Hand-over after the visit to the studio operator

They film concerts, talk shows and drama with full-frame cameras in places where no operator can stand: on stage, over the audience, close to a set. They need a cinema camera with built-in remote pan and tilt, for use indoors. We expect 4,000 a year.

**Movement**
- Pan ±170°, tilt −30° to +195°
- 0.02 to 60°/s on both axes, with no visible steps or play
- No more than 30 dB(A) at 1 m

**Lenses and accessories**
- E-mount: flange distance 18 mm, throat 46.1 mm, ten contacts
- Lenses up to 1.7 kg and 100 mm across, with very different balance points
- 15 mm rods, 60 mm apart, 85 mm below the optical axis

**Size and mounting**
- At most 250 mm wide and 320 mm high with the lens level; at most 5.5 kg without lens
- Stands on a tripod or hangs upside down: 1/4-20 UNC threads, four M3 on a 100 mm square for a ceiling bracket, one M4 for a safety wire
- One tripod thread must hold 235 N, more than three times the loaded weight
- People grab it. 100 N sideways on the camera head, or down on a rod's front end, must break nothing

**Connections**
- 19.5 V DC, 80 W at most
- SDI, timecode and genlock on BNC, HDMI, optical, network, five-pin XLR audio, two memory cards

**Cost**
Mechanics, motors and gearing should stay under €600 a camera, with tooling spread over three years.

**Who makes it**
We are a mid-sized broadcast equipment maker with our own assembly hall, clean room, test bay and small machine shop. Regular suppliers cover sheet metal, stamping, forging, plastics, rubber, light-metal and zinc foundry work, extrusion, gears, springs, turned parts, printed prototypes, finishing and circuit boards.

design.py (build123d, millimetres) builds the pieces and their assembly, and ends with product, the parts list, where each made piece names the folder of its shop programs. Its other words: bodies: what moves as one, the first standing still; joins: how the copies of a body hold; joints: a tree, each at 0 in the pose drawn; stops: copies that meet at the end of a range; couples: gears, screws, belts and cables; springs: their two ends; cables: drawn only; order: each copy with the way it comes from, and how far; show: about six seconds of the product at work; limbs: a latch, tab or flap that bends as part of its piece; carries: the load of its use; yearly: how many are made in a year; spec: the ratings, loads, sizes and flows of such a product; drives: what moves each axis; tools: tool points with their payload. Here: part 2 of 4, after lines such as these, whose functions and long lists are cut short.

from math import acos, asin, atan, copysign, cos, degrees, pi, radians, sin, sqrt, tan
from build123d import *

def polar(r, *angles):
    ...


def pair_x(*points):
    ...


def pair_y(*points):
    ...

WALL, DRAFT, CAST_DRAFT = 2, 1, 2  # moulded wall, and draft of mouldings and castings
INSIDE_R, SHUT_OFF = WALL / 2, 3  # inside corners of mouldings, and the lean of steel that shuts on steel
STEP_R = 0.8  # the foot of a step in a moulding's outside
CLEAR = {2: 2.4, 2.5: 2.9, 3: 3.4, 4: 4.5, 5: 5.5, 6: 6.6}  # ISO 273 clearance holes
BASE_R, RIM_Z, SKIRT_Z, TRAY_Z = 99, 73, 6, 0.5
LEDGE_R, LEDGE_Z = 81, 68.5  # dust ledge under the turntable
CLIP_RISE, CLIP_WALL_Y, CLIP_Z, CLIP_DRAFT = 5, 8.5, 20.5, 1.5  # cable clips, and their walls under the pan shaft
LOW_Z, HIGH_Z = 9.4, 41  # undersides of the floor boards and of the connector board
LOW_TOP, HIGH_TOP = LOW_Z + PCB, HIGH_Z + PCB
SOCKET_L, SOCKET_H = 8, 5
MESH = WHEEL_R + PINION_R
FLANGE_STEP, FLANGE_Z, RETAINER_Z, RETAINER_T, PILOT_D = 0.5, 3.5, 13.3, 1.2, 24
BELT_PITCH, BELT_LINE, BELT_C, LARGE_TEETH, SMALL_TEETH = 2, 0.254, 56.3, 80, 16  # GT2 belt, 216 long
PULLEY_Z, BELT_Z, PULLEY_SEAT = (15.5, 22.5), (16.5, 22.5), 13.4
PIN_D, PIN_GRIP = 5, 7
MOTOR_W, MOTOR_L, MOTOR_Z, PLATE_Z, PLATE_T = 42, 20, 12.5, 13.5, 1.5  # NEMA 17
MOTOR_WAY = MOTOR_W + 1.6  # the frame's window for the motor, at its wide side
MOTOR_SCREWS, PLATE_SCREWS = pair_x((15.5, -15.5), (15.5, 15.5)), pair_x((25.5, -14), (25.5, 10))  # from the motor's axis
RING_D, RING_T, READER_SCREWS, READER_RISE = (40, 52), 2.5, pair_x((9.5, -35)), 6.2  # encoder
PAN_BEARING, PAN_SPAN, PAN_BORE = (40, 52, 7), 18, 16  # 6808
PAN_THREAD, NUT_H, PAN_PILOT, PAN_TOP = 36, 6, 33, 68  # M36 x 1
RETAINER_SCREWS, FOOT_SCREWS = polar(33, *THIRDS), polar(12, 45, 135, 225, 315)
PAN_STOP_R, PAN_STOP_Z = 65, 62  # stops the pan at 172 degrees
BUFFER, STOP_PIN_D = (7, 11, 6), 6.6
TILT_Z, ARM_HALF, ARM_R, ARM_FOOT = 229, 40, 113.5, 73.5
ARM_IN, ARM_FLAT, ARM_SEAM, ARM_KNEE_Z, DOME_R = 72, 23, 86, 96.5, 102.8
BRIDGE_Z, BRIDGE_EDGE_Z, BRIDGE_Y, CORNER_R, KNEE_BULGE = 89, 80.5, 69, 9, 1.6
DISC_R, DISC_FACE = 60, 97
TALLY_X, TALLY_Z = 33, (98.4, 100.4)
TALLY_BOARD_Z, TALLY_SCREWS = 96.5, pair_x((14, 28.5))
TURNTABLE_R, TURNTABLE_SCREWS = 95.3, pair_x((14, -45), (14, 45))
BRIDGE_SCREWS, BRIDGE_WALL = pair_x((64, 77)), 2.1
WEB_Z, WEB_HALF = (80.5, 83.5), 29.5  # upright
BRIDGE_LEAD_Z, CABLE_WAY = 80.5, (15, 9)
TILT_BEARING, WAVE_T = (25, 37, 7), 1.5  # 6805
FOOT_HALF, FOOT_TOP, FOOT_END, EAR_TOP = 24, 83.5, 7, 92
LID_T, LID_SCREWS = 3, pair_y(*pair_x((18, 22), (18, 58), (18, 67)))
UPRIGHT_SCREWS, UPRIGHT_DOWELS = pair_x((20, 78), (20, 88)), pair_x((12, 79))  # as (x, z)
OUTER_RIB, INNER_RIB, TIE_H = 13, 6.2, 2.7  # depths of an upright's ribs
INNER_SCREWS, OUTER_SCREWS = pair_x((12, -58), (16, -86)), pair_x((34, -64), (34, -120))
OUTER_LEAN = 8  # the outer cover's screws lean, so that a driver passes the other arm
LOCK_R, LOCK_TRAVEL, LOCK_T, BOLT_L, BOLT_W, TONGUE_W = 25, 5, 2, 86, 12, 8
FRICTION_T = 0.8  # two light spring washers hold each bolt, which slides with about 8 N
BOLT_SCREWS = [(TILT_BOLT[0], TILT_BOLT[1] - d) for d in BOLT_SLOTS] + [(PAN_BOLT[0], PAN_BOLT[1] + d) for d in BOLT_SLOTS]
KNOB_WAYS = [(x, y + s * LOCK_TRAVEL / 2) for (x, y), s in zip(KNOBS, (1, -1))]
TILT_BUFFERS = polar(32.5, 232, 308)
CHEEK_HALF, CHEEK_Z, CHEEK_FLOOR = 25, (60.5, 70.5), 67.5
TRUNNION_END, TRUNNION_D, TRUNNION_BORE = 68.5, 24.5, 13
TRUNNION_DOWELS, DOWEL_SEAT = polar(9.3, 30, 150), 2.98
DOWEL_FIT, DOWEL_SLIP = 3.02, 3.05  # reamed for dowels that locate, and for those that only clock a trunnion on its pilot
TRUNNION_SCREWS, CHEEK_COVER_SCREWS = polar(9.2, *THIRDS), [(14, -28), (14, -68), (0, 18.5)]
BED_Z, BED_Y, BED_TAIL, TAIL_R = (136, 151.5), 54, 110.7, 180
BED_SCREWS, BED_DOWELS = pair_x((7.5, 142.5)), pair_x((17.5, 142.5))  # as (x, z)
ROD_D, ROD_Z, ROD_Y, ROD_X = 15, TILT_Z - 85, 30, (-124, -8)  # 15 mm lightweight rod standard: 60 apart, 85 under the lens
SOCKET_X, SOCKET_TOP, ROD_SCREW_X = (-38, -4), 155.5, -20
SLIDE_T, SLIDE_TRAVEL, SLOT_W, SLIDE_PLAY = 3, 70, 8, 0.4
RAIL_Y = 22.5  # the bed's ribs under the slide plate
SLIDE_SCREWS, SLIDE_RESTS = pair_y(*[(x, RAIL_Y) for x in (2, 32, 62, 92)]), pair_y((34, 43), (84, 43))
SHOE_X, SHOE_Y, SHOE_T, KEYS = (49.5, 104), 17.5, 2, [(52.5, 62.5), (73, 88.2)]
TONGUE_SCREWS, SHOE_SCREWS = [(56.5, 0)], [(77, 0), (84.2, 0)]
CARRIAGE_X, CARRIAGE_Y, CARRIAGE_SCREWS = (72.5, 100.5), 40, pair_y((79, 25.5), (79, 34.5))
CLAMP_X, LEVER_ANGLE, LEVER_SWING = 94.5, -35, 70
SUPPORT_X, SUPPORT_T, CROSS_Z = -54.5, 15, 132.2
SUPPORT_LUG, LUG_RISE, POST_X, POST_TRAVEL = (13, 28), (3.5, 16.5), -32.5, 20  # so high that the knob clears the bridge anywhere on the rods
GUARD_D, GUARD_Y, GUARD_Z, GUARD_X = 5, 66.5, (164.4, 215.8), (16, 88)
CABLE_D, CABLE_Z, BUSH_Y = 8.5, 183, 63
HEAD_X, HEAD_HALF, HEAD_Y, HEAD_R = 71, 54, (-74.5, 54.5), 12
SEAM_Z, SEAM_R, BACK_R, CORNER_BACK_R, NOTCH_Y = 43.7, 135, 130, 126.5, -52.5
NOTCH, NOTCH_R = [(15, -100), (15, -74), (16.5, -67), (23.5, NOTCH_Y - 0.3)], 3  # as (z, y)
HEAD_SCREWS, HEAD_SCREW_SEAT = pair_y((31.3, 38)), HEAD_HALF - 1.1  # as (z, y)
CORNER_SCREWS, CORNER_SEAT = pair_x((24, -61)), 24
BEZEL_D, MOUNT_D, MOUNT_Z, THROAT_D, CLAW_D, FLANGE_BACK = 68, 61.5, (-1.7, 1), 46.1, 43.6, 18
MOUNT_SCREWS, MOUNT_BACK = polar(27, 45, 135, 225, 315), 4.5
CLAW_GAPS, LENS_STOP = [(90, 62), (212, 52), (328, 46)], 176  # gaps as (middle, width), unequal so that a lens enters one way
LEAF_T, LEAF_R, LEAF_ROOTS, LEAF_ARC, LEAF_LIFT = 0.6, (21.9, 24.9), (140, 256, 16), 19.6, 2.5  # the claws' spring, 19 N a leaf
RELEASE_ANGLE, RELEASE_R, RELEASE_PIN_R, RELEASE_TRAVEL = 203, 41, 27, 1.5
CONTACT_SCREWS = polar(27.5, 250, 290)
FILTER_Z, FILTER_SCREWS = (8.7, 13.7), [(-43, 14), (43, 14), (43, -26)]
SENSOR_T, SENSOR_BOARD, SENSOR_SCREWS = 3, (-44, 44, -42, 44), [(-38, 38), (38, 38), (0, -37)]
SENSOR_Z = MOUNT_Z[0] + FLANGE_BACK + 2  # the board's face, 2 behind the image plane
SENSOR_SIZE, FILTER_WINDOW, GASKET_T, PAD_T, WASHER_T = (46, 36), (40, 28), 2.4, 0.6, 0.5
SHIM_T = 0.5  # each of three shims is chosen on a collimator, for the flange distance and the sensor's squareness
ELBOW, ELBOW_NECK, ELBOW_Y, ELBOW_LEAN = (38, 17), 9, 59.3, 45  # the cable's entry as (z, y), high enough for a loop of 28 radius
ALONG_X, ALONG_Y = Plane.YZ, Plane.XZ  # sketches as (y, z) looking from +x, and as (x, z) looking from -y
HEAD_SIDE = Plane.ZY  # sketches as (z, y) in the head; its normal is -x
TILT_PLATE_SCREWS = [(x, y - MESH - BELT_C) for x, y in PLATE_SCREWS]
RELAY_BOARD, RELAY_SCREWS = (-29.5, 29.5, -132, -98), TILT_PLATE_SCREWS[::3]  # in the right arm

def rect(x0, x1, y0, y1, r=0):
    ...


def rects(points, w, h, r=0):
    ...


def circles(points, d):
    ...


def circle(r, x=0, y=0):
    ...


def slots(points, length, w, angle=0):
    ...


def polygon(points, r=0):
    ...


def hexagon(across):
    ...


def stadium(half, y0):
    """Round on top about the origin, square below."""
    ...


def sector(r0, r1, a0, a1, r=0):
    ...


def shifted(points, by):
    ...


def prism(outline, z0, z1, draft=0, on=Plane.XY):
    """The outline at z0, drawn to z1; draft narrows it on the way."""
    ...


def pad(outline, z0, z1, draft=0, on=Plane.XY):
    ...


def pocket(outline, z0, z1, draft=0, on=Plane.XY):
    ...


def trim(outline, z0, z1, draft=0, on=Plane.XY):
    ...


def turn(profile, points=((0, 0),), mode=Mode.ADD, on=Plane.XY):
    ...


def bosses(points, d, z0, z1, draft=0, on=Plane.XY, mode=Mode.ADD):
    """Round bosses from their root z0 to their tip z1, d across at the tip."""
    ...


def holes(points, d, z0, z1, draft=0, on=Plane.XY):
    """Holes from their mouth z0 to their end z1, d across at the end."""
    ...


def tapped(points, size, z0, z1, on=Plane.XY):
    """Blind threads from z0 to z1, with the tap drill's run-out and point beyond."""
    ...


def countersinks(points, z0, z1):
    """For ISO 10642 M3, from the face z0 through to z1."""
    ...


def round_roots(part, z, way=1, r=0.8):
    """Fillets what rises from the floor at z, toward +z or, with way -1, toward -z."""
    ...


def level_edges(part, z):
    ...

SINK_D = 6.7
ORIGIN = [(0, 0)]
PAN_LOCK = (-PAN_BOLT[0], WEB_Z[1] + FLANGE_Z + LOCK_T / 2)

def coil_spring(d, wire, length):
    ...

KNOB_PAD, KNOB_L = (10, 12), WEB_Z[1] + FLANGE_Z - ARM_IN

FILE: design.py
def make_lock_knob():
    """A ribbed thumb pad, flush with the arm, on a ribbed stem."""
    with BuildPart() as knob:
        pad(rects(ORIGIN, *KNOB_PAD, 2), 2.5, 0, DRAFT)
        pad(rects([(0, y) for y in (-3, 0, 3)], 7, 1.2), 0, -0.5, 10)
        bosses(ORIGIN, 5.8, 2.5, KNOB_L, 0.5)
        pad(rects(ORIGIN, 1.8, KNOB_PAD[1] - 1), 2.5, KNOB_L, 0.5)
        holes(ORIGIN, 2.2, KNOB_L, 4.5, 0.5)
    return knob.part


# ---------------------------------------------------------------- Yoke
FOOT_FLOOR, HUB_FLOOR, LUG_X = RIM_Z + 2.5, PAN_TOP + 4, ARM_HALF - BRIDGE_WALL - 0.35


def make_yoke_foot(cast=False):
    """The channel that joins the pan shaft to the uprights"""
    stock = 0.8 * cast
    with BuildPart() as foot:
        pad(rect(-FOOT_HALF, FOOT_HALF, -WEB_Z[0], WEB_Z[0]), RIM_Z, FOOT_TOP, 1.5)
        pad(rects(pair_y((0, WEB_Z[0] - 3.7)), 2 * WEB_HALF - 1, 9, 1), RIM_Z, FOOT_TOP, 1.5)
        pad(rects(pair_x(*[(30.5, y) for y, z in BRIDGE_SCREWS]), 2 * (LUG_X - 30.5) + 0.3, 6.6), RIM_Z, 79, SHUT_OFF)
        inside = WEB_Z[0] - FOOT_END
        pocket(rect(3 - FOOT_HALF, FOOT_HALF - 3, -inside - 0.5, inside + 0.5, 2), FOOT_TOP, FOOT_FLOOR, 3)
        bosses(TURNTABLE_SCREWS, 6.4, FOOT_FLOOR, 79, CAST_DRAFT)
        round_roots(foot, FOOT_FLOOR)
        bosses(LID_SCREWS, 6.4, FOOT_FLOOR, FOOT_TOP, CAST_DRAFT)
        pad(rects([(copysign(FOOT_HALF - 4, x), y) for x, y in LID_SCREWS], 4, 5), FOOT_FLOOR, FOOT_TOP, CAST_DRAFT)  # webs to the side walls
        with BuildPart() as ears:
            pad(rects(pair_y(*[(x, WEB_Z[0] - 3.05) for x, z in UPRIGHT_SCREWS[:2]]), 14, 7.1, 1), FOOT_TOP, EAR_TOP, 1.5)
            shoulders = [(27.5, FOOT_TOP), (27.5, 88), (23.4, EAR_TOP)]  # under the inner cover's bevel
            trim(polygon(shoulders + [(-x, z) for x, z in shoulders[::-1]]), -90, 90, on=ALONG_Y)
        pocket(rect(-7, 7, -90, 90), FOOT_TOP, FOOT_FLOOR, 3)  # cable ways
        bosses(ORIGIN, 43, RIM_Z, PAN_TOP, CAST_DRAFT)
        pad(circle(RING_D[0] / 2 + stock / 2), PAN_TOP, PAN_TOP - 3)
        bosses([(0, PAN_STOP_R)], 6.4, RIM_Z, PAN_STOP_Z + 0.5, CAST_DRAFT)
        holes(ORIGIN, 33, FOOT_FLOOR, HUB_FLOOR, 5)
        holes(ORIGIN, PAN_PILOT - stock, PAN_TOP - 3, PAN_TOP - stock / 2)
        holes(ORIGIN, PAN_BORE + 0.2, HUB_FLOOR, PAN_TOP - 1, 4)
        if not cast:
            trim(rect(-50, 50, -WEB_Z[0], WEB_Z[0]), 50, 100)
            holes(FOOT_SCREWS, CLEAR[4], HUB_FLOOR, PAN_TOP)
            holes(TURNTABLE_SCREWS, 3, RIM_Z, 79)
            tapped(LID_SCREWS, 3, FOOT_TOP, FOOT_TOP - 6)
            for side in (-1, 1):
                holes(UPRIGHT_SCREWS, 4, side * WEB_Z[0], side * (inside - 2), on=ALONG_Y)
                holes(UPRIGHT_DOWELS, DOWEL_SEAT, side * WEB_Z[0], side * (inside - 1), on=ALONG_Y)
                tapped(BRIDGE_SCREWS, 2, side * LUG_X, side * (LUG_X - 5), on=ALONG_X)
    return foot.part


def make_foot_lid():
    """Closes the foot to a box, once the leads lie in it"""
    with BuildPart() as lid:
        pad(rect(1.5 - FOOT_HALF, FOOT_HALF - 1.5, FOOT_END - WEB_Z[0], WEB_Z[0] - FOOT_END, 2), 0, LID_T)
        countersinks(LID_SCREWS, LID_T, 0)
    return lid.part


def make_turntable():
    under = RIM_Z - WALL
    with BuildPart() as table:
        turn([(22.2, RIM_Z), (TURNTABLE_R - 0.6, RIM_Z), (TURNTABLE_R - 0.06, RIM_Z - 0.5), (TURNTABLE_R, LEDGE_Z + 0.8), (TURNTABLE_R - 1.6, LEDGE_Z + 0.8),
              (TURNTABLE_R - 1.7, under), (22.2, under)])
        pad(Sketch() + [Rot(0, 0, a) * rect(30, TURNTABLE_R - 1, -0.6, 0.6) for a in (0, 30, 55, 125, 150, 180, 210, 235, 305, 330)], under, under - 1.5)  # ribs
        holes(TURNTABLE_SCREWS, CLEAR[3], under, RIM_Z)
        holes([(0, PAN_STOP_R)], 7.6, under, RIM_Z)
        pocket(rects([PAN_LOCK], TONGUE_W + 1, LOCK_T + 1), under, RIM_Z)
    return table.part


def arm_points(points):
    """(x, z) of the product as (x, y) of an arm."""
    return shifted(points, (0, -TILT_Z))


HUB_END, HUB_D, BOLT_Z = ARM_IN + 0.4, 42.4, WEB_Z[1] + FLANGE_Z


def bearing_floor(driven):
    return WEB_Z[1] - TILT_BEARING[2] - WAVE_T * (not driven)


def tilt_seat(driven):
    """The drive side's bearing is bonded in, and holds the cradle both ways; the other floats on its wave washer."""
    return TILT_BEARING[1] + 0.03 * driven


def upright(driven, cast):
    """A web with the tilt bearing's seat. Its outer ribs end at the wheel, its inner ones run on to the hub"""
    z0, z1, bottom, seat = *WEB_Z, ARM_FOOT + 0.3 - TILT_Z, tilt_seat(driven) / 2
    with BuildPart() as frame:
        pad(stadium(WEB_HALF, bottom), z1, z0, CAST_DRAFT)
        with BuildPart() as ribs:
            pad(rects(pair_x((27.1, (bottom - 42) / 2 + 0.1)), 4.2, -bottom - 42.2), z1, z1 + OUTER_RIB, 1.5)
            trim(polygon([(z1, -42), (z1 + OUTER_RIB, -50), (z1 + OUTER_RIB, -143), (z1 + 5, bottom), (z1, bottom)]), -40, 40, on=Plane.ZY)
        bosses(ORIGIN, HUB_D, z0, HUB_END, CAST_DRAFT)
        round_roots(frame, z0, -1)
        with BuildPart() as inner_ribs:
            dog_leg = [(21.9, -135.5), (26.2, -135.5), (26.2, -80), (22.4, -60), (20.5, -4), (16, -4), (17.9, -60), (21.9, -80)]
            pad(Sketch() + [polygon([(s * x, y) for x, y in dog_leg[::s]], 1) for s in (-1, 1)], z0, z0 - INNER_RIB, CAST_DRAFT)
            slope = [(30, z0), (30, z0 - INNER_RIB + 7.6 * BEVEL), (22.4, z0 - INNER_RIB)]  # under the inner cover's bevel
            trim(polygon(slope + [(-x, z) for x, z in slope[::-1]]), 0, 150, on=ALONG_Y)
        ties = [(15.7, 0.3), (15.7, 18.4), (27, 18.4), (27, 24), (8.8, 24), (8.8, 0.3)]  # lead the ribs' load to the screws
        pad(Sketch() + [polygon([(s * x, bottom + y) for x, y in ties[::s]]) for s in (-1, 1)], z1, z1 + TIE_H, CAST_DRAFT)
        pocket(slots([(0, BRIDGE_LEAD_Z - TILT_Z)], *(size + 0.2 for size in CABLE_WAY)), z0, z1, 1.8)
        holes(ORIGIN, 33.3, z1, HUB_END, 3)
        bosses(TILT_PLATE_SCREWS, 6, z1, z1 + PLATE_Z, 1.5)
        if driven:
            bosses([(0, -MESH)], 8.4, z0, z1 - PIN_GRIP, CAST_DRAFT)
            for way in (rects([(0, -MESH - BELT_C)], MOTOR_WAY, MOTOR_WAY, 3), rect(-6.1, 6.1, -141.6, -120, 1)):  # for the motor and its plug
                pocket(way, z0, z1, CAST_DRAFT)
                pocket(way, 2 * z1 - z0, z1, CAST_DRAFT)  # past the ties
        else:
            bosses(BOLT_SCREWS, 8.4, z1, BOLT_Z, CAST_DRAFT)
            bosses(TILT_BUFFERS, STOP_PIN_D, z1, z1 + BUFFER[2], 1.5)
            pocket(slots(KNOB_WAYS, LOCK_TRAVEL + KNOB_PAD[1] + 0.8, 7.6, 90) + rect(-5.6, 5.6, -34.1, -25.9, 1), z0, z1, CAST_DRAFT)
        if cast:
            holes(ORIGIN, TILT_BEARING[1] - 1.6, z1, bearing_floor(driven) + 0.5, 3.7)
        else:
            turn([(0, z1), (seat + 0.4, z1), (seat, z1 - 0.4), (seat, bearing_floor(driven)), (0, bearing_floor(driven))], mode=Mode.SUBTRACT)
            holes(arm_points(UPRIGHT_SCREWS), CLEAR[4], z1, z0)
            holes(arm_points(UPRIGHT_DOWELS), DOWEL_FIT, z1 + TIE_H, z0)
            holes(INNER_SCREWS, CLEAR[3], z1, z0)
            tapped(TILT_PLATE_SCREWS if driven else RELAY_SCREWS, 3, z1 + PLATE_Z, z1 + PLATE_Z - 6)
            if driven:
                holes([(0, -MESH)], PIN_D, z1, z1 - PIN_GRIP)
            else:
                holes(BOLT_SCREWS, 3, BOLT_Z, z0)
                holes(READER_SCREWS, 2.5, z1, z0)
    return frame.part


def make_drive_upright(cast=False):
    return upright(True, cast)


def make_idle_upright(cast=False):
    return upright(False, cast)


LAND = ARM_SEAM - 1  # where the inner bevel meets the arm's edge
BEVEL = (LAND - ARM_IN) / (ARM_HALF - ARM_FLAT)
BRIDGE_SLOPE = (BRIDGE_Z - BRIDGE_EDGE_Z) / (ARM_HALF - ARM_FLAT)


def yoke_opening(inset):
    """The room between the arms, which widens toward front and rear; inset grows it into the covers."""
    flat = ARM_FLAT - 0.33 * inset
    side, floor, far = ARM_IN + inset, BRIDGE_Z - inset - TILT_Z, ARM_HALF + 2 - flat

    def section(x, z, y, centre):
        r = z - centre
        corner = Edge.make_three_point_arc((x, y, centre), (x, y + r - r / sqrt(2), centre + r / sqrt(2)), (x, y + r, z))
        return Wire([corner, *Wire.make_polygon([(x, y + r, z), (x, 0, z), (x, 0, 50), (x, y, 50), (x, y, centre)], close=False).edges()])

    narrow, wide = (side, floor, ARM_IN - CORNER_R), (side + far * BEVEL, floor - far * BRIDGE_SLOPE, BRIDGE_Y - 0.5)
    sections = [section(-flat - far, *wide), section(-flat, *narrow), section(flat, *narrow), section(flat + far, *wide)]
    with BuildPart() as opening:
        turn([(0, 50), (flat + far, 50), (flat + far, wide[0]), (flat, side), (0, side)])
        trim(rect(-50, 50, 0, 50), 50, 100)
        add(Solid.make_loft(sections, ruled=True))
    return opening.part


def bridge_plan(gap=0):
    """The bridge cover from above: its seams lie where the opening's round corners begin."""
    quarter = [(ARM_HALF + 5, BRIDGE_Y - gap), (ARM_HALF - WALL, BRIDGE_Y - gap), (ARM_FLAT, ARM_IN - CORNER_R + 0.5 - gap)]
    half = quarter + [(-x, y) for x, y in quarter[::-1]]
    return polygon(half + [(-x, -y) for x, y in half])


def side_corners(room, z0, z1):
    """Where an arm cover's side walls meet its face, between two heights."""
    def long_and_outermost(edge):
        x, y, z = edge @ 0.5
        return edge.length > 26 and z0 < z < z1 and Vector(x, max(y, 0)).length > ARM_HALF - WALL - 1

    return room.edges().filter_by(long_and_outermost)


def inner_body(disc, inset):
    """An inner cover's outside, or with inset the room in it."""
    over = 1 if inset else 0
    with BuildPart() as body:
        pad(stadium(ARM_HALF - inset, ARM_FOOT - TILT_Z - 4), ARM_SEAM + over, ARM_IN - CORNER_R - over, DRAFT)
        add(yoke_opening(inset), mode=Mode.SUBTRACT)
        if inset:
            fillet(side_corners(body, ARM_IN, ARM_SEAM + over / 2), INSIDE_R)
            fillet(level_edges(body, ARM_IN + inset).filter_by(lambda edge: edge.length > 50), INSIDE_R)
            flare = [(ARM_HALF - inset + 0.7 - 0.2 * run, ARM_FOOT - TILT_Z + run) for run in (-4, 4)]  # leans the mould's shut-off at the open foot
            pad(polygon(flare + [(-x, y) for x, y in flare[::-1]]), ARM_SEAM + over, ARM_IN - CORNER_R - over, SHUT_OFF)
        if disc:
            r = DISC_R - 1.75 * inset
            with BuildPart() as dish:
                turn([(0, ARM_IN + inset), (ARM_HALF - 0.3 * inset, ARM_IN + inset), (r, LAND), (r, ARM_SEAM + over), (0, ARM_SEAM + over)])
                if inset:
                    fillet(level_edges(dish, LAND) + level_edges(dish, ARM_IN + inset), INSIDE_R)
        if not inset:
            trim(rect(-70, 70, ARM_FOOT - TILT_Z, 70), ARM_SEAM, 60, 0.6)
            pocket(bridge_plan(), 0, TILT_Z, on=ALONG_Y)
    return body.part


OUTER_SEAT, OUTER_PILOT = ARM_SEAM - 2, (1.7, 10)
OUTER_SEATS = [Pos(x, y, OUTER_SEAT) * Rot(0, -OUTER_LEAN * x / abs(x), 0) for x, y in OUTER_SCREWS]  # z along each screw


def inner_cover(disc):
    with BuildPart() as cover:
        add(inner_body(disc, 0))
        add(inner_body(disc, WALL), mode=Mode.SUBTRACT)
        bosses(INNER_SCREWS, 5.8, ARM_IN + 1, WEB_Z[0], DRAFT)
        holes(INNER_SCREWS, 2.3, WEB_Z[0], ARM_IN + 1.4)
        with BuildPart() as seats:
            bosses(OUTER_SCREWS, 8.2, 76, ARM_SEAM, DRAFT)
            add(yoke_opening(WALL / 2), mode=Mode.SUBTRACT)
        with BuildPart(mode=Mode.SUBTRACT):
            bosses(OUTER_SCREWS, 5.4, 76, OUTER_SEAT + 1, DRAFT)
            for seat in OUTER_SEATS:
                holes(ORIGIN, 9, 0, 3, on=Plane(seat))
        holes(OUTER_SCREWS, 2.8, OUTER_SEAT - 1, ARM_SEAM)
        holes(ORIGIN, HUB_D + 0.8, ARM_IN, ARM_IN + WALL)
        if not disc:  # the lock knobs' windows
            pocket(rects(KNOB_WAYS, KNOB_PAD[0] + 0.6, KNOB_PAD[1] + LOCK_TRAVEL + 0.6, 2), ARM_IN, ARM_IN + WALL)
    return cover.part


def make_left_inner_cover():
    return inner_cover(True)


def make_right_inner_cover():
    return inner_cover(False)


def arm_crown(inset):
    """The arms' outer faces: turned about the pan axis, drawn in below the knee and domed above."""
    knee, toe = Vector(ARM_R, ARM_KNEE_Z - TILT_Z), Vector(TURNTABLE_R - 2.5, ARM_FOOT - 3.5 - TILT_Z)
    out = (knee - toe).cross(Vector(0, 0, 1)).normalized()
    shin = [knee + Vector(-inset, 0.2 * inset), (knee + toe) / 2 + out * (KNEE_BULGE - inset), toe - out * inset]
    dome = (ARM_HALF ** 2 + (ARM_R - DOME_R) ** 2) / (2 * (ARM_R - DOME_R))
    arc = [(ARM_R - dome + x, y) for x, y in polar(dome - inset, 0, 18, 36)]
    with BuildPart() as crown:
        with BuildSketch():
            with BuildLine():
                Polyline(arc[2], (0, arc[2][1]), (0, shin[2].Y), shin[2])
                ThreePointArc(*shin)
                Line(shin[0], arc[0])
                ThreePointArc(*arc)
            make_face()
        revolve(axis=Axis.Y)
    return crown.part


def outer_body(disc, inset):
    """An outer cover's outside, or with inset the room in it."""
    over = 1 if inset else 0
    with BuildPart() as body:
        pad(stadium(ARM_HALF - inset, ARM_FOOT - TILT_Z - 20), ARM_SEAM - over, ARM_R + 2, DRAFT)
        add(arm_crown(inset), mode=Mode.INTERSECT)
        if inset:
            fillet(side_corners(body, ARM_SEAM, ARM_R), INSIDE_R)
        if disc:
            r, face = DISC_R - inset, DISC_FACE - inset
            rim = [(r - 0.2, face - 0.4)] if inset else [(r - 0.2, face - 0.9), (r - 0.7, face - 0.4)]
            with BuildPart() as dish:
                turn([(0, ARM_SEAM - over), (r, ARM_SEAM - over), *rim, (ARM_HALF - 5, face + 0.3), (0, face + 0.3)])
                if inset:
                    fillet(level_edges(dish, face - 0.4), INSIDE_R)
            if not inset:
                fillet(side_corners(body, face - 0.4, face + 0.3).filter_by(lambda edge: abs((edge @ 0.5).X) < ARM_HALF and (edge @ 0.5).Y < ARM_HALF), STEP_R)
        if not inset:  # the foot, drafted about the pan axis
            toe, foot = TURNTABLE_R - WALL, ARM_FOOT - TILT_Z
            turn([(0, foot), (toe, foot), (toe + 20, foot + 20 * tan(radians(DRAFT))), (toe + 20, -200), (0, -200)], mode=Mode.SUBTRACT, on=Plane.ZX)
    return body.part


def tally_slot():
    return prism(sector(ARM_HALF - 3.2, ARM_HALF + 1, 25, 155) & rect(-TALLY_X, TALLY_X, 0, 50), *TALLY_Z)


def outer_cover(disc, drilled):
    with BuildPart() as cover:
        add(outer_body(disc, 0))
        add(outer_body(disc, WALL), mode=Mode.SUBTRACT)
        with BuildPart() as posts:
            pad(slots([(x * 0.975, y) for x, y in OUTER_SCREWS], 6.2, 4.8), ARM_R, ARM_SEAM, 0.5)
            pad(rects([(x * 1.09, y) for x, y in OUTER_SCREWS], 4, 1.8), ARM_R, ARM_SEAM + 1, 0.5)
            bosses(TALLY_SCREWS, 4.4, ARM_R, TALLY_BOARD_Z + 1, 0.5)
            add(arm_crown(WALL / 2), mode=Mode.INTERSECT)
        for seat in OUTER_SEATS * drilled:
            holes(ORIGIN, OUTER_PILOT[0], 0, OUTER_PILOT[1], on=Plane(seat))
        holes(TALLY_SCREWS, 1.8, TALLY_BOARD_Z + 1, TALLY_BOARD_Z + 7)
        add(tally_slot(), mode=Mode.SUBTRACT)
    return cover.part


def make_left_outer_cover(drilled=True):
    return outer_cover(True, drilled)


def make_right_outer_cover(drilled=True):
    return outer_cover(False, drilled)


def make_tally_lens():
    with BuildPart() as lens:
        pad(sector(ARM_HALF - 3, ARM_HALF + 0.1, 25, 155) & rect(0.1 - TALLY_X, TALLY_X - 0.1, 0, 50), TALLY_Z[0], TALLY_Z[1] - 0.1)
    return lens.part


def bridge_body(inset):
    half, flat, top = ARM_HALF - 0.3 - inset, ARM_FLAT - 0.25 * inset, BRIDGE_Z - inset
    heel, eave = (half + 0.25, half - 0.2) if inset else (half + 0.05, half - 0.1)  # the inside leans 3 degrees, like the foot's lugs
    side = [(heel, ARM_FOOT - inset), (eave, top - (eave - flat) * BRIDGE_SLOPE), (flat, top)]
    return prism(polygon(side + [(-x, z) for x, z in side[::-1]], INSIDE_R if inset else 0), -BRIDGE_Y - inset, BRIDGE_Y + inset, on=ALONG_Y)


def make_bridge_cover():
    with BuildPart() as cover:
        add(bridge_body(0))
        add(bridge_body(BRIDGE_WALL), mode=Mode.SUBTRACT)
        trim(bridge_plan(0.1), ARM_FOOT, 95, 0.6)
        for side in (-1, 1):
            holes(BRIDGE_SCREWS, CLEAR[2], side * 45, side * 36, on=ALONG_X)
            holes(BRIDGE_SCREWS, 4.6, side * 45, side * (LUG_X + 1), on=ALONG_X)
    return cover.part


# ---------------------------------------------------------------- Cradle
CHEEK_BOTTOM, CHEEK_SEAT, CHEEK_PAD, CHEEK_HUB = BED_Z[0] - TILT_Z, CHEEK_Z[1] - 2.6, CHEEK_FLOOR - 1.5, CHEEK_FLOOR - 5

GUARD_SEAT, GUARD_SLOT = GUARD_D + 0.1, GUARD_D + 1.3  # set in epoxy; the lower seat is a slot, which takes up the bend's scatter
GUARD_HOLES = [(z - TILT_Z, GUARD_Y) for z in GUARD_Z]  # as (y, z) of the right cheek


def guard_slot():
    return slots(GUARD_HOLES[:1], GUARD_SLOT, GUARD_SEAT)


def bush_notch():
    return prism(rects([(-CHEEK_HALF, CABLE_Z - TILT_Z)], 10, 9), CHEEK_Z[0], CHEEK_Z[0] + 6, 3.5)


def cheek(idle, cast):
    """A shallow tray, open toward the head. The idle one carries the cable and its guard."""
    z0, z1 = CHEEK_Z
    with BuildPart() as tray:
        pad(stadium(CHEEK_HALF, CHEEK_BOTTOM), z0, z1, 1.5)
        chamfer(tray.edges().group_by(Axis.Z)[-1], 1)
        pocket(stadium(CHEEK_HALF - 2.5, CHEEK_BOTTOM + 2.5), z0, CHEEK_FLOOR, 3.5)
        bosses(ORIGIN, 29, CHEEK_FLOOR, CHEEK_PAD, 5)
        round_roots(tray, CHEEK_FLOOR, -1)
        bosses(TRUNNION_SCREWS, 6.4, CHEEK_PAD, CHEEK_HUB, CAST_DRAFT)
        bosses(arm_points(BED_SCREWS), 8, CHEEK_FLOOR, z0, CAST_DRAFT)
        bosses(arm_points(BED_DOWELS), 6.4, CHEEK_FLOOR, z0, CAST_DRAFT)
        bosses(CHEEK_COVER_SCREWS, 6, CHEEK_FLOOR, z0, CAST_DRAFT)
        pad(rects(shifted(arm_points(BED_SCREWS + BED_DOWELS), (0, -2.8)) + shifted(CHEEK_COVER_SCREWS[2:], (0, 3)), 5, 4.6), CHEEK_FLOOR, z0, CAST_DRAFT)  # tie bosses to the wall
        holes(ORIGIN, TRUNNION_BORE - 0.3, CHEEK_HUB, z1, 2.5)
        holes(arm_points(BED_SCREWS), 8.2, z1, CHEEK_SEAT, 5)
        if idle:
            for (y, z), seat in zip(GUARD_HOLES, (GUARD_SLOT, GUARD_SEAT)):
                pad(rects([(-18, y)], 11, seat + 2.5), CHEEK_FLOOR, z - 3.6, 3)
            add(bush_notch(), mode=Mode.SUBTRACT)
        if not cast:
            holes(ORIGIN, TRUNNION_D, z1, TRUNNION_END)
            holes(TRUNNION_SCREWS, 3, z1, CHEEK_HUB)
            holes(TRUNNION_DOWELS, DOWEL_SLIP, z1, CHEEK_PAD)
            holes(arm_points(BED_DOWELS), DOWEL_FIT, z1, z0)
            holes(arm_points(BED_SCREWS), CLEAR[4], z1, z0)
            tapped(CHEEK_COVER_SCREWS, 3, z0, z0 + 5.5)
            if idle:
                pocket(guard_slot(), -30, 1 - GUARD_X[0], on=ALONG_X)
                holes(GUARD_HOLES[1:], GUARD_SEAT, -30, 1 - GUARD_X[0], on=ALONG_X)
    return tray.part


def make_drive_cheek(cast=False):
    return cheek(False, cast)


def make_idle_cheek(cast=False):
    return cheek(True, cast)


def make_cheek_cover():
    with BuildPart() as cover:
        pad(stadium(CHEEK_HALF, BED_Z[1] + 0.3 - TILT_Z), 0, -WALL, 5)
        countersinks(CHEEK_COVER_SCREWS, -WALL, 0)
    return cover.part


SLIDE_Z, BED_FLOOR, TAIL_X = BED_Z[1] - SHOE_T - SLIDE_T, BED_Z[0] + 2.5, BED_TAIL - TAIL_R
WING_HALF, WING_Y = 21.8, 58
RODS, ROD_SCREWS, SOCKET_ROOT = pair_x((ROD_Y, ROD_Z)), pair_y((ROD_SCREW_X, ROD_Y)), 1.5 - CHEEK_HALF


def bed_body(inset):
    """The bed's outside, with its curved and undercut tail; with inset, the room in it."""
    z0, z1, r = BED_FLOOR if inset else BED_Z[0], BED_Z[1], TAIL_R - 1.15 * inset
    with BuildPart() as body:
        pad(rect(inset - CHEEK_HALF, 120, inset - BED_Y, BED_Y - inset), z1, z0, 3 if inset else 1.5)
        turn([(0, z0), (r - 0.69 * (z1 - 2.5 - z0), z0), (r - 0.1, z1 - 2.5), (r, z1), (0, z1)], [(TAIL_X, 0)], Mode.INTERSECT)
        if not inset:
            chamfer(body.edges().group_by(Axis.Z)[0].filter_by(Axis.X), 1.5)
    return body.part


def bed_room():
    return bed_body(3) + prism(rect(-WING_HALF, WING_HALF, -WING_Y, WING_Y, 1.5), BED_Z[1], BED_FLOOR, 3)


def make_bed(cast=False):
    z0, z1 = BED_Z
    with BuildPart() as bed:
        add(bed_body(0))
        pad(rects(pair_y((0, CHEEK_Z[0] - 3.7)), 2 * CHEEK_HALF - 0.4, 9), z1, z0, 1.5)  # wings for the cheeks
        add(bed_room(), mode=Mode.SUBTRACT)
        round_roots(bed, BED_FLOOR)
        pad(rects(pair_y(*[(x, 55.3) for x, z in BED_SCREWS]), 7.6, 8), BED_FLOOR, SLIDE_Z, CAST_DRAFT)
        pad(rects(pair_y(*[(x * 1.1, 57.3) for x, z in BED_DOWELS]), 9, 4), BED_FLOOR, SLIDE_Z, CAST_DRAFT)
        pad(rects(pair_y((45, RAIL_Y)), 100, 2.8), BED_FLOOR, SLIDE_Z, CAST_DRAFT)
        with BuildPart() as sockets:
            half = [(ROD_D / 2 + 3.3, SOCKET_TOP), (ROD_D / 2 + 3.3, z1), (ROD_D / 2 + 3, ROD_Z - 4), (4.5, ROD_Z - 10.5)]
            for y, z in RODS:
                pad(polygon([(y + a, b) for a, b in half] + [(y - a, b) for a, b in half[::-1]]), *SOCKET_X, on=ALONG_X)
            pocket(rect(SOCKET_ROOT, 0, -50, 50), BED_FLOOR - 1, SOCKET_TOP + 1)
        pad(rects([((SOCKET_ROOT + SOCKET_X[1]) / 2, y) for y, z in RODS], SOCKET_X[1] - SOCKET_ROOT + 1.2, ROD_D + 7.7), BED_FLOOR - 1, SOCKET_TOP, 1.8)
        bosses(SLIDE_SCREWS + SLIDE_RESTS, 6, BED_FLOOR, SLIDE_Z, CAST_DRAFT)
        if cast:
            holes(RODS, ROD_D - 2, SOCKET_X[0], ROD_X[1] - 0.5, 1.4, on=ALONG_X)
        else:
            pocket(rects(pair_y((0, CHEEK_Z[0] + 5)), 60, 10), z0, z1)
            holes(RODS, ROD_D, SOCKET_X[0], ROD_X[1], on=ALONG_X)
            holes(ROD_SCREWS, 4, SOCKET_TOP, ROD_Z)
            tapped(SLIDE_SCREWS, 3, SLIDE_Z, SLIDE_Z - 6)
            for side in (-1, 1):
                holes(BED_SCREWS, 4, side * CHEEK_Z[0], side * 49, on=ALONG_Y)
                holes(BED_DOWELS, DOWEL_SEAT, side * CHEEK_Z[0], side * 54, on=ALONG_Y)
    return bed.part


NUT_L, NUT_T, GIB_T, KEEPER_T = 12, 3, 3, 3
KEY_H = SLIDE_T + SLIDE_PLAY + GIB_T


def key_outline(x0, x1, play=0):
    return slots([((x0 + x1) / 2, 0)], x1 - x0, SLOT_W + play)


def driver_ways():
    """Through the slide to the screws that hold the head on its carriage."""
    (x, near), (x, far) = CARRIAGE_SCREWS[1::2]
    return slots(pair_y((x, (near + far) / 2)), far - near + 7, 7, 90)


def make_slide_plate():
    """Screwed to the bed's ribs all along its slot, whose ends stop the head"""
    with BuildPart() as plate:
        pad(rect(3.7 - CHEEK_HALF, 120, 3.7 - BED_Y, BED_Y - 3.7) & circle(TAIL_R - 5.8, TAIL_X), 0, SLIDE_T)
        pad(rect(0.7 - WING_HALF, WING_HALF - 0.7, 0.7 - WING_Y, WING_Y - 0.7, 1.5), 0, SLIDE_T)
        pocket(rects(pair_y((SOCKET_X[1] - 14.3, ROD_Y)), 30, 23.4), 0, SLIDE_T)
        pocket(key_outline(KEYS[0][0] - SLIDE_TRAVEL, CLAMP_X + NUT_L / 2, 0.3) + driver_ways(), 0, SLIDE_T)
        countersinks(SLIDE_SCREWS, SLIDE_T, 0)
    return plate.part


def make_carriage():
    with BuildPart() as carriage:
        pad(rect(*CARRIAGE_X, -CARRIAGE_Y, CARRIAGE_Y, 3) - circles([(CLAMP_X, 0)], CLEAR[6]), 0, SLIDE_T)
        countersinks(CARRIAGE_SCREWS, 0, SLIDE_T)
        countersinks(SHOE_SCREWS, SLIDE_T, 0)
    return carriage.part


def make_slide_shoe():
    """Lies between carriage and slide plate. Its tongue lengthens the guide, and its keys run in the slot and space the keeper"""
    with BuildPart() as shoe:
        pad(rect(*SHOE_X, -SHOE_Y, SHOE_Y, 3) + rect(*CARRIAGE_X, -CARRIAGE_Y, CARRIAGE_Y, 3) - driver_ways(), 0, SHOE_T)
        pad(Sketch() + [key_outline(*key) for key in KEYS], 0, -KEY_H, 0.5)
        holes(SHOE_SCREWS, CLEAR[3], SHOE_T, -KEY_H, 0.5)
        countersinks(TONGUE_SCREWS, SHOE_T, -KEY_H)
        holes([(CLAMP_X, 0)], CLEAR[6], SHOE_T, 0)
    return shoe.part


def keeper_outline(fork_l, fork_w):
    """Forked round what lies on the clamp's axis."""
    return rect(SHOE_X[0], CLAMP_X + 5, -SHOE_Y, SHOE_Y, 3) - rect(CLAMP_X - fork_l / 2, 110, -fork_w / 2, fork_w / 2, 1)


def make_slide_gib():
    """The keeper's sliding face, which sits on the shoe's keys"""
    front, rear = KEYS
    with BuildPart() as gib:
        pad(keeper_outline(NUT_L + 0.6, 15.8) - key_outline(front[0] - 0.1, front[1] + 0.1, 0.2) - key_outline(rear[0] - 0.1, CLAMP_X, 0.2), 0, GIB_T)
    return gib.part


def make_nut_keeper():
    """Holds the head down on the slide plate while the clamp is open, and shuts the nut in"""
    with BuildPart() as keeper:
        pad(keeper_outline(7, 7) - circles(TONGUE_SCREWS + SHOE_SCREWS, 3), 0, KEEPER_T)
    return keeper.part


LEVER_H, BOLT_HEAD = 9.5, (10, 4)


def make_clamp_lever():
    """An arm with a paddle. Its twelve-point cap goes on the tightened bolt, and the corner cover keeps it there."""
    with BuildPart() as lever:
        pad(circle(7.3), LEVER_H, 0.3, DRAFT)
        with BuildPart() as paddle:
            pad(rect(5, 28, -2, 2, 1), LEVER_H, -2, DRAFT)
            trim(polygon([(5, LEVER_H), (5, 3.5), (10, 3.5), (10.4, -1.8), (21.5, -1.8), (27.3, 7), (27.4, LEVER_H)]), -3, 3, on=ALONG_Y)
        pocket(hexagon(BOLT_HEAD[0] - 0.08) + Rot(0, 0, 30) * hexagon(BOLT_HEAD[0] - 0.08), 0, BOLT_HEAD[1])
        holes(ORIGIN, 8.6, BOLT_HEAD[1], LEVER_H - WALL, DRAFT)
    return lever.part


ROD_L, ROD_BORE = ROD_X[1] - ROD_X[0], 11
ROD_PROFILE = [(7, 0), (7.48, 3), (7.48, ROD_L - 3), (7.1, ROD_L)]


def make_rod():
    with BuildPart() as rod:
        turn([(ROD_BORE / 2, 0), *ROD_PROFILE, (ROD_BORE / 2, ROD_L)])
    return rod.part


EAR_Y, EAR_Z, SLIT_W, LUG_HALF = 6.5, 127.5, 3.2, 8
CUP_D, CUP_T = 10.4, 0.8
SUPPORT_RODS, SUPPORT_BAR, CROSS_SEAT = pair_x((ROD_Y, 0)), 6.5, ROD_Y + EAR_Y - 0.3
STRAP_Y, STRAP_W, STRAP_T, STRAP_SLOT, LEAST_LENS = 15, 10, 1.2, (11, 3), 82  # the strap holds the lens on its pad upside down


def support_outline():
    """Two rings with clamp ears on a bar, about the rods' height."""
    with BuildSketch() as sketch:
        add(circles(SUPPORT_RODS, 19) + rect(-ROD_Y, ROD_Y, -SUPPORT_BAR, SUPPORT_BAR))
        add(rects(pair_x((ROD_Y, (EAR_Z - ROD_Z) / 2)), 2 * EAR_Y, ROD_Z - EAR_Z))
        fillet(sketch.vertices().filter_by(lambda v: abs(abs(v.Y) - SUPPORT_BAR) < 0.01 and v.Y > 0), 3.5)
        fillet(sketch.vertices().filter_by(lambda v: -8 < v.Y < -5 and abs(v.X) > ROD_Y), 3.5)
        add(rect(-ROD_Y, ROD_Y, EAR_Z - ROD_Z, 0) - rect(EAR_Y - ROD_Y, ROD_Y - EAR_Y, -30, -SUPPORT_BAR, 3.5))
    return sketch.sketch


def lug_outline():
    """Where the lug stands on the bar."""
    with BuildSketch() as sketch:
        add(rect(-LUG_HALF, LUG_HALF, 0, LUG_RISE[1]) + rect(-16, 16, 0, SUPPORT_BAR))
        fillet(sketch.vertices().filter_by(lambda v: abs(v.Y - SUPPORT_BAR) < 0.01 and abs(v.X) < 12), 3.5)
    return sketch.sketch


def make_lens_support():
    """z runs back from its front face."""
    cross = [(SUPPORT_T / 2, CROSS_Z - ROD_Z)]
    with BuildPart() as support:
        pad(support_outline(), 0, SUPPORT_T)
        pad(lug_outline(), SUPPORT_LUG[0], SUPPORT_T)
        pad(rect(-LUG_HALF, LUG_HALF, *LUG_RISE), SUPPORT_T, SUPPORT_LUG[1])
        holes(SUPPORT_RODS, ROD_D, 0, SUPPORT_T)
        pocket(rects(pair_x((ROD_Y, -12)), SLIT_W, 12), 0, SUPPORT_T)
        pocket(slots(pair_y((SUPPORT_T / 2, STRAP_Y)), *STRAP_SLOT), -SUPPORT_BAR - 1, SUPPORT_BAR + 1, on=Plane.ZX)  # for the strap
        for side in (-1, 1):
            holes(cross, CLEAR[4], side * 40, side * ROD_Y, on=Plane.ZY)
            holes(cross, CUP_D + 0.1, side * 40, side * CROSS_SEAT, on=Plane.ZY)
            holes(cross, 4, side * ROD_Y, side * 18, on=Plane.ZY)
        holes([(POST_X - SUPPORT_X, 0)], 6, *LUG_RISE, on=Plane.ZX)
    return support.part


POST_L, POST_Z = 38, ROD_Z + LUG_RISE[0]
POST_PROFILE = [(5.9, -5), (6.4, -4.5), (6.4, -0.5), (5.9, 0), (2.3, 0), (2.3, 2), (3, 2), (3, POST_L - 5.7), (2.3, POST_L - 5), (2, POST_L - 5), (2, POST_L - 0.4), (1.6, POST_L)]


def make_support_screw():
    """A knurled M6 screw that lifts a pad under a lens of 82 to 122 diameter."""
    with BuildPart() as post:
        turn([(0, POST_PROFILE[0][1]), *POST_PROFILE, (0, POST_L)])
    return post.part


def make_support_pad():
    with BuildPart() as rubber:
        turn([(2.04, 0), (4, 0), (6.5, 4), (6.5, 6.5), (5.5, 7.5), (0, 7.5), (0, 5), (2.04, 5)])
    return rubber.part


GUARD_R = (GUARD_Z[1] - GUARD_Z[0]) / 2


def make_cable_guard():
    x0, x1 = GUARD_X
    with BuildPart() as guard:
        with BuildLine():
            Line((x0, -GUARD_R), (x1, -GUARD_R))
            ThreePointArc((x1, -GUARD_R), (x1 + GUARD_R, 0), (x1, GUARD_R))
            Line((x1, GUARD_R), (x0, GUARD_R))
        with BuildSketch(Plane.YZ.offset(x0)):
            with Locations((-GUARD_R, 0)):
                Circle(GUARD_D / 2)
        sweep()
    return guard.part


# ---------------------------------------------------------------- Head
def behind_seam(gap=0):
    """All that lies behind the curved joint of shell and rear cover."""
    return prism(rect(0, 90, -100, 90) - circle(SEAM_R + gap, SEAM_Z - SEAM_R), -90, 90, on=HEAD_SIDE)


def behind_notch(gap=0):
    with BuildSketch() as side:
        add(polygon(shifted(NOTCH + [(70, NOTCH_Y + 2.3), (70, NOTCH[0][1])], (gap, -gap))))  # its top leans 3 degrees for the die
        fillet(side.vertices().sort_by_distance(NOTCH[-1])[0], NOTCH_R - gap)
    return prism(side.sketch, -90, 90, on=HEAD_SIDE)


def cable_notch():
    """Open toward the seam, so that the head's lead is laid in with its plugs on"""
    (z, y), r = ELBOW, ELBOW_NECK / 2
    return prism(circle(r, z, y) + polygon([(z, y - r), (z + 8, y - r - 0.3), (z + 8, y + r + 0.3), (z, y + r)]), -60, -48, on=HEAD_SIDE)


def head_back(r):
    """A sphere about the crossing of the axes."""
    return Pos(0, 0, -HEAD_X) * Rot(90, 0, 0) * Rot(0, 0, -90) * Solid.make_sphere(r)


def head_outline(inset=0, bottom=HEAD_Y[0]):
    return rect(inset - HEAD_HALF, HEAD_HALF - inset, bottom + inset, HEAD_Y[1] - inset, HEAD_R - inset)


FRONT_WALL, HEAD_FLOOR, MOUNT_FLOOR = 2.5, HEAD_Y[0] - 0.9, MOUNT_Z[1] + LEAF_T
RELEASE, RELEASE_PIN = polar(RELEASE_R, RELEASE_ANGLE), polar(RELEASE_PIN_R, RELEASE_ANGLE)
FLOOR_SCREWS, SENSOR_SEAT = shifted(CARRIAGE_SCREWS, (-HEAD_X, 0)), SENSOR_Z - SHIM_T  # screws as (z, x)


def leaf_reliefs():
    """Room behind the leaves of the mount spring"""
    return prism(Sketch() + [sector(22, LEAF_R[1] + 0.7, a - 1, a + LEAF_ARC + 2) for a in LEAF_ROOTS], MOUNT_FLOOR - 1, MOUNT_FLOOR + 0.9)


def make_head_shell(cast=False):
    with BuildPart() as shell:
        pad(head_outline(0, HEAD_FLOOR), SEAM_Z + 0.3, 0, 0.75)
        chamfer(shell.edges().group_by(Axis.Z)[0], 1)
        pocket(head_outline(WALL, HEAD_FLOOR + 0.6), SEAM_Z + 0.3, FRONT_WALL, 1.45)
        round_roots(shell, FRONT_WALL)
        pad(rect(1 - HEAD_HALF, HEAD_HALF - 1, NOTCH_Y - 0.2, NOTCH_Y + 2.6), FRONT_WALL, 36, DRAFT)  # shuts out light and dust from the lever's window
        add(behind_seam(), mode=Mode.SUBTRACT)
        add(behind_notch(), mode=Mode.SUBTRACT)
        add(cable_notch(), mode=Mode.SUBTRACT)
        bosses(ORIGIN, BEZEL_D - 0.4, 0, -1.3, 10)
        bosses(RELEASE, 13, 0, -2.3, 10)
        bosses(ORIGIN, 62, FRONT_WALL, MOUNT_BACK, 10)
        bosses(FILTER_SCREWS, 5.4, FRONT_WALL, FILTER_Z[0], CAST_DRAFT)
        bosses(SENSOR_SCREWS, 5.4, FRONT_WALL, SENSOR_SEAT + 0.5, CAST_DRAFT)
        bosses(CORNER_SCREWS, 5.4, FRONT_WALL, CORNER_SEAT, 1.5)
        pad(rects([(x, HEAD_Y[0] + 4) for z, x in FLOOR_SCREWS], 6.4, 6.4), FRONT_WALL, 12.5, CAST_DRAFT)
        holes(ORIGIN, 47.4, MOUNT_BACK, -2, 4)
        pad(Rot(0, 0, LENS_STOP) * rect(LEAF_R[0] + 0.1, 25, -1.6, 1.6), 0, MOUNT_BACK, CAST_DRAFT)  # ends the lens's turn just past its lock
        add(leaf_reliefs(), mode=Mode.SUBTRACT)
        holes(ORIGIN, MOUNT_D - 0.8 * cast + 0.1, -2.3, MOUNT_FLOOR - 0.8 * cast)
        if not cast:
            holes(SENSOR_SCREWS, 8, SENSOR_SEAT + 1, SENSOR_SEAT)
            pocket(rect(-60, 60, -80, HEAD_Y[0]), -1, 20)  # seat for the carriage
            holes(RELEASE, 9.2, -3, MOUNT_BACK)
            holes(RELEASE_PIN, 2.2, 0, MOUNT_BACK)
            holes(MOUNT_SCREWS + CONTACT_SCREWS, 2, 0, MOUNT_BACK)
            tapped(FILTER_SCREWS, 2.5, FILTER_Z[0], FILTER_Z[0] - 4)
            tapped(SENSOR_SCREWS, 2.5, SENSOR_SEAT, SENSOR_SEAT - 5)
            tapped(CORNER_SCREWS, 2.5, CORNER_SEAT, CORNER_SEAT - 5)
            holes(FLOOR_SCREWS, 3, HEAD_Y[0], HEAD_Y[0] + 8, on=Plane.ZX)
            for side in (-1, 1):
                holes(HEAD_SCREWS, CLEAR[2], side * 60, side * 48, on=HEAD_SIDE)
                holes(HEAD_SCREWS, 4.6, side * 60, side * HEAD_SCREW_SEAT, on=HEAD_SIDE)
    return shell.part


TAB_X = (48.2, 51.5)


def rear_body(inset):
    with BuildPart() as body:
        bottom = NOTCH_Y + inset
        pad(head_outline(inset, bottom - 30) & rect(-60, 60, bottom, 60), 32, 62, 3 if inset else 1.5)
        add(head_back(BACK_R - inset), mode=Mode.INTERSECT)
    return body.part


def make_rear_cover(cast=False):
    tabs = [y for z, y in HEAD_SCREWS]
    with BuildPart() as cover:
        add(rear_body(0))
        add(rear_body(WALL), mode=Mode.SUBTRACT)
        with BuildPart() as roots:
            pad(rects(pair_x(*[(TAB_X[0] + 2.3, y) for y in tabs]), 5, 8), 50, 32, 1)
            add(head_back(BACK_R - 1), mode=Mode.INTERSECT)
        add(behind_seam(0.1), mode=Mode.INTERSECT)
        pad(rects(pair_x(*[(sum(TAB_X) / 2, y) for y in tabs]), TAB_X[1] - TAB_X[0], 7), 39.5, HEAD_SCREWS[0][0] - 3.2, 1)
        if not cast:
            for side in (-1, 1):
                holes(HEAD_SCREWS, 2, side * 53, side * 46, on=HEAD_SIDE)
    return cover.part


def corner_body(inset):
    with BuildPart() as body:
        pad(head_outline(inset + 0.35, HEAD_Y[0] - 0.2) & rect(-60, 60, -90, NOTCH_Y - 0.2 - inset), 14, 50, DRAFT)
        add(head_back(CORNER_BACK_R - inset), mode=Mode.INTERSECT)
    return body.part


def lever_window():
    return prism(rect(-18, 18, -80, BED_Z[1] + SLIDE_T + LEVER_H + 1 - TILT_Z, 1.6), 40, 14, SHUT_OFF)


def make_corner_cover():
    """Closes the head's lower rear corner round the clamp lever."""
    with BuildPart() as cover:
        add(corner_body(0))
        add(corner_body(WALL), mode=Mode.SUBTRACT)
        add(behind_notch(0.15), mode=Mode.INTERSECT)
        with BuildPart() as wells:
            bosses(CORNER_SCREWS, 8.4, 45, CORNER_SEAT, DRAFT)
            add(head_back(CORNER_BACK_R - 1), mode=Mode.INTERSECT)
        holes(CORNER_SCREWS, 5.4, 45, CORNER_SEAT + WALL, DRAFT)
        holes(CORNER_SCREWS, CLEAR[2.5], CORNER_SEAT, CORNER_SEAT + WALL)
        add(lever_window(), mode=Mode.SUBTRACT)
    return cover.part


MOUNT_SEAT = MOUNT_Z[0] + 1.6


def claw_gaps():
    return [sector(15, THROAT_D / 2, a - width / 2, a + width / 2, 1.6) for a, width in CLAW_GAPS]


def make_lens_mount():
    z0, z1 = MOUNT_Z
    with BuildPart() as mount:
        turn([(CLAW_D / 2, z0), (MOUNT_D / 2 - 0.3, z0), (MOUNT_D / 2, z0 + 0.3), (MOUNT_D / 2, z1), (CLAW_D / 2, z1)])
        pocket(Sketch() + claw_gaps(), z0, z1)
        holes(MOUNT_SCREWS, CLEAR[2], z0, z1)
        holes(MOUNT_SCREWS, 4.2, z0, MOUNT_SEAT)
        holes(RELEASE_PIN, 2.2, z0, z1)
    return mount.part


def leaf_outline():
    """The mount spring in the flat: its rim, and one leaf, which is bent on +x."""
    roots = [sector(LEAF_R[0], 25, a - 10, a - 2) for a in LEAF_ROOTS]
    slits = [sector(20, LEAF_R[1] + 0.6, a - 2, a + LEAF_ARC + 1.5) for a in LEAF_ROOTS]
    rim = circle(MOUNT_D / 2 - 0.2) - circle(THROAT_D / 2 + 0.15) - slits - circles(MOUNT_SCREWS + RELEASE_PIN, CLEAR[2]) + roots
    return rim, sector(*LEAF_R, -2, LEAF_ARC)


def make_mount_spring():
    """A leaf behind each claw draws the lens onto the flange"""
    (rim, outline), rise = leaf_outline(), 10 * tan(radians(LEAF_LIFT))
    with BuildPart() as leaf:
        pad(outline, -1, 2)
        trim(polygon([(-5, 0), (0, 0), (10, rise), (10, rise + LEAF_T), (0, LEAF_T), (-5, LEAF_T)]), 15, 30, on=ALONG_X)
    with BuildPart() as spring:
        pad(rim, 0, LEAF_T)
        add([Rot(0, 0, a) * leaf.part for a in LEAF_ROOTS])
    return spring.part


BUTTON_Z, ARM_Z = -5, (MOUNT_BACK, FILTER_Z[0] - RELEASE_TRAVEL)
LOCK_PIN, LOCK_PIN_Z = (2, 16), MOUNT_Z[0] - 1.1


def make_release_button():
    """About the button; its arm, along -x, carries the pin that locks the lens, which is guided in the mount and in the filter's frame."""
    reach = RELEASE_R - RELEASE_PIN_R
    with BuildPart() as button:
        pad(circle(5.5) + slots([(-reach / 2, 0)], reach + 5.4, 5.4), ARM_Z[1], ARM_Z[0], DRAFT)
        turn([(0, BUTTON_Z), (3.6, BUTTON_Z), (4.35, BUTTON_Z + 0.7), (4.5, ARM_Z[0]), (0, ARM_Z[0])])
        holes(ORIGIN, 5.4, ARM_Z[1], BUTTON_Z + WALL, 0.5)
        holes([(-reach, 0)], 2.06, *ARM_Z)
    return button.part


RELEASE_SPRING = 5, 0.5, FILTER_Z[0] - BUTTON_Z - WALL


def make_release_spring():
    return coil_spring(*RELEASE_SPRING)


def make_sensor_gasket():
    """Squeezed by a third between filter and sensor, against dust"""
    with BuildPart() as gasket:
        pad(rects(ORIGIN, *SENSOR_SIZE, 1) - rects(ORIGIN, *FILTER_WINDOW, 1), 0, GASKET_T)
    return gasket.part


def spreader_outline():
    """The sensor board's back, less the room for its sockets."""
    x0, x1, y0, y1 = SENSOR_BOARD
    return polygon([(x0, -30), (-8, -30), (-8, y0), (8, y0), (8, -30), (x1, -30), (x1, -17), (15, -17), (15, 19), (x1, 19), (x1, y1), (x0, y1)], 3)


def make_sensor_pad():
    """A steel washer lies in each of its holes, so that the screws clamp no rubber."""
    with BuildPart() as gap_pad:
        pad(spreader_outline() - circles(SENSOR_SCREWS, 6.6), 0, PAD_T)
    return gap_pad.part


def make_heat_spreader():
    with BuildPart() as spreader:
        pad(spreader_outline() - circles(SENSOR_SCREWS, CLEAR[2.5]), 0, PLATE_T)
    return spreader.part


# ---------------------------------------------------------------- Bought parts
PAN_HEADS = {2: (4, 1.6), 2.2: (4.2, 1.8), 2.5: (5, 2.1), 2.9: (5.5, 2.4), 3: (5.6, 2.4)}  # ISO 7045, ISO 7049
BUTTON_HEADS = {3: (5.7, 1.65), 4: (7.6, 2.2)}  # ISO 7380
CAP_HEADS = {3: 5.5, 4: 7}  # ISO 4762
LOW_HEAD, TRUNNION_SCREW_L = 2, 25  # DIN 7984 M3: the tilt wheel's springs stay clear of it over their whole travel


def shank(d, length):
    lead = 0.8 * d if d in (2.2, 2.9) else 0.12 * d
    return [(0, -length), (0.1 * d if d in (2.2, 2.9) else d / 2 - lead, -length), (d / 2, lead - length)]


def pan_screw(d, length):
    across, high = PAN_HEADS[d]
    with BuildPart() as screw:
        turn([*shank(d, length), (d / 2, 0), (across / 2, 0), (across / 2, 0.45 * high), (0.43 * across, 0.78 * high), (0.29 * across, high), (0, high)])
        pocket(rects(ORIGIN, 0.55 * across, 0.13 * across) + rects(ORIGIN, 0.13 * across, 0.55 * across), high, 0.4 * high)
    return screw.part


def socket_screw(d, length, head):
    with BuildPart() as screw:
        turn([*shank(d, length), *head, (0, head[-1][1])])
        pocket(hexagon(0.62 * d), head[-1][1], head[-1][1] - 0.33 * d)
    return screw.part


def button_screw(d, length):
    across, high = BUTTON_HEADS[d]
    return socket_screw(d, length, [(d / 2, 0), (across / 2, 0), (across / 2, 0.15 * high), (0.45 * across, 0.4 * high), (0.21 * across, high)])


def cap_screw(d, length):
    r = CAP_HEADS[d] / 2
    return socket_screw(d, length, [(d / 2, 0), (r, 0), (r, 0.9 * d), (0.9 * r, d)])


def trunnion_screw():
    r = CAP_HEADS[3] / 2
    return socket_screw(3, TRUNNION_SCREW_L, [(1.5, 0), (r, 0), (r, 0.9 * LOW_HEAD), (0.9 * r, LOW_HEAD)])


def sunk_screw(length):
    return socket_screw(3, length, [(1.5, -1.86), (SINK_D / 2, 0)])


def set_screw(d, length):
    return socket_screw(d, length, [(d / 2, 0)])


def shoulder_screw():
    """Its origin is the shoulder's foot."""
    return socket_screw(3, 5, [(1.5, 0), (2, 0), (2, LOCK_T + FRICTION_T), (4.5, LOCK_T + FRICTION_T), (4.5, LOCK_T + 3.3)])


def hex_bolt():
    with BuildPart() as bolt:
        turn([*shank(6, 12), (3, 0), (0, 0)])
        pad(hexagon(BOLT_HEAD[0]), 0, BOLT_HEAD[1])
    return bolt.part


def coin_screw():
    with BuildPart() as screw:
        turn([*shank(4, 14), (2, 0), (4.25, 0), (4.25, 1.7), (3.4, 2.5), (1.8, 3), (0, 3)])
        pocket(rects(ORIGIN, 9, 1.1) + rects(ORIGIN, 1.1, 9), 3, 1.4)
    return screw.part


def cup_washer():
    with BuildPart() as cup:
        turn([(2.15, 0), (CUP_D / 2, 0), (CUP_D / 2, 2.8), (4.45, 2.8), (4.45, CUP_T), (2.15, CUP_T)])
    return cup.part


def ring(bore, outside, z0, z1):
    with BuildPart() as part:
        pad(circle(outside / 2) - circle(bore / 2), z0, z1)
    return part.part


def dowel(d, length):
    with BuildPart() as pin:
        turn([(0, 0), (0.4 * d, 0), (d / 2, d / 10), (d / 2, length - d / 10), (0.4 * d, length), (0, length)])
    return pin.part


def bearing_rings(size):
    bore, outside, width = size
    race = bore + 0.32 * (outside - bore)
    return ring(bore, race, 0, width), ring(race + 0.3, outside, 0, width)


def cable_clip():
    """Its leads run along y, and are pressed in between its arms."""
    with BuildPart() as clip:
        pad(rect(-6.7, 6.7, 0, CLIP_RISE + 2.7, 0.5) - rects([(0, CLIP_RISE)], 11, 3.4, 0.5) - rect(-1, 1, CLIP_RISE, 9), -2.5, 2.5, on=ALONG_Y)
    return clip.part


def rubber_foot():
    with BuildPart() as foot:
        turn([(0, 0), (6, 0), (5.05, -1.5), (0, -1.5)])
    return foot.part


def standoff():
    with BuildPart() as post:
        pad(hexagon(5.5), 0, HIGH_Z - LOW_TOP)
        turn([*shank(3, 6), (1.5, 0), (0, 0)])
        holes(ORIGIN, 3, HIGH_Z - LOW_TOP, HIGH_Z - LOW_TOP - 7)
    return post.part


def t_nut():
    with BuildPart() as nut:
        pad(rects(ORIGIN, NUT_L, 15, 1), 0, -NUT_T)
        pad(slots(ORIGIN, NUT_L, SLOT_W), 0, SLIDE_T - 0.6)
        holes(ORIGIN, 6, -5, SLIDE_T)
    return nut.part


def block(w, h, z0, z1, r=0):
    with BuildPart() as part:
        pad(rects(ORIGIN, w, h, r), z0, z1)
    return part.part


def lead_socket(width, length=SOCKET_L, high=SOCKET_H):
    """A side-entry socket with its keyed plug, whose lead leaves along +x."""
    with BuildPart() as socket:
        pad(rect(-length / 2, length / 2 - 1.5, -width / 2, width / 2), 0, high)
        pad(rect(0, length / 2, 0.6 - width / 2, width / 2 - 0.6), 0.4, high - 0.4)
    return socket.part


MOTOR_PLUG = (0, -MOTOR_W / 2 - 4, 2.2 - MOTOR_L)


def motor_stator():
    with BuildPart() as stator:
        with BuildSketch(Plane.XY.offset(-MOTOR_L)) as section:
            Rectangle(MOTOR_W, MOTOR_W)
            chamfer(section.vertices(), 4)
        extrude(amount=MOTOR_L)
        bosses(ORIGIN, 22, 0, 2)
        pad(rect(-5, 5, MOTOR_PLUG[1], 0), -MOTOR_L, 4.4 - MOTOR_L)
        holes(ORIGIN, 22.3, -3.9, 3.9 - MOTOR_L)
        holes(ORIGIN, 5.06, 2, -MOTOR_L)
        holes(MOTOR_SCREWS, 3, 0, -4.5)
    return stator.part


def motor_rotor():
    with BuildPart() as rotor:
        bosses(ORIGIN, 5, 0.5 - MOTOR_L, PULLEY_Z[1] + 0.8 - MOTOR_Z)
        bosses(ORIGIN, 22, -4, 4 - MOTOR_L)
        pocket(rect(2, 3, -3, 3), 2.5, 20)
    return rotor.part
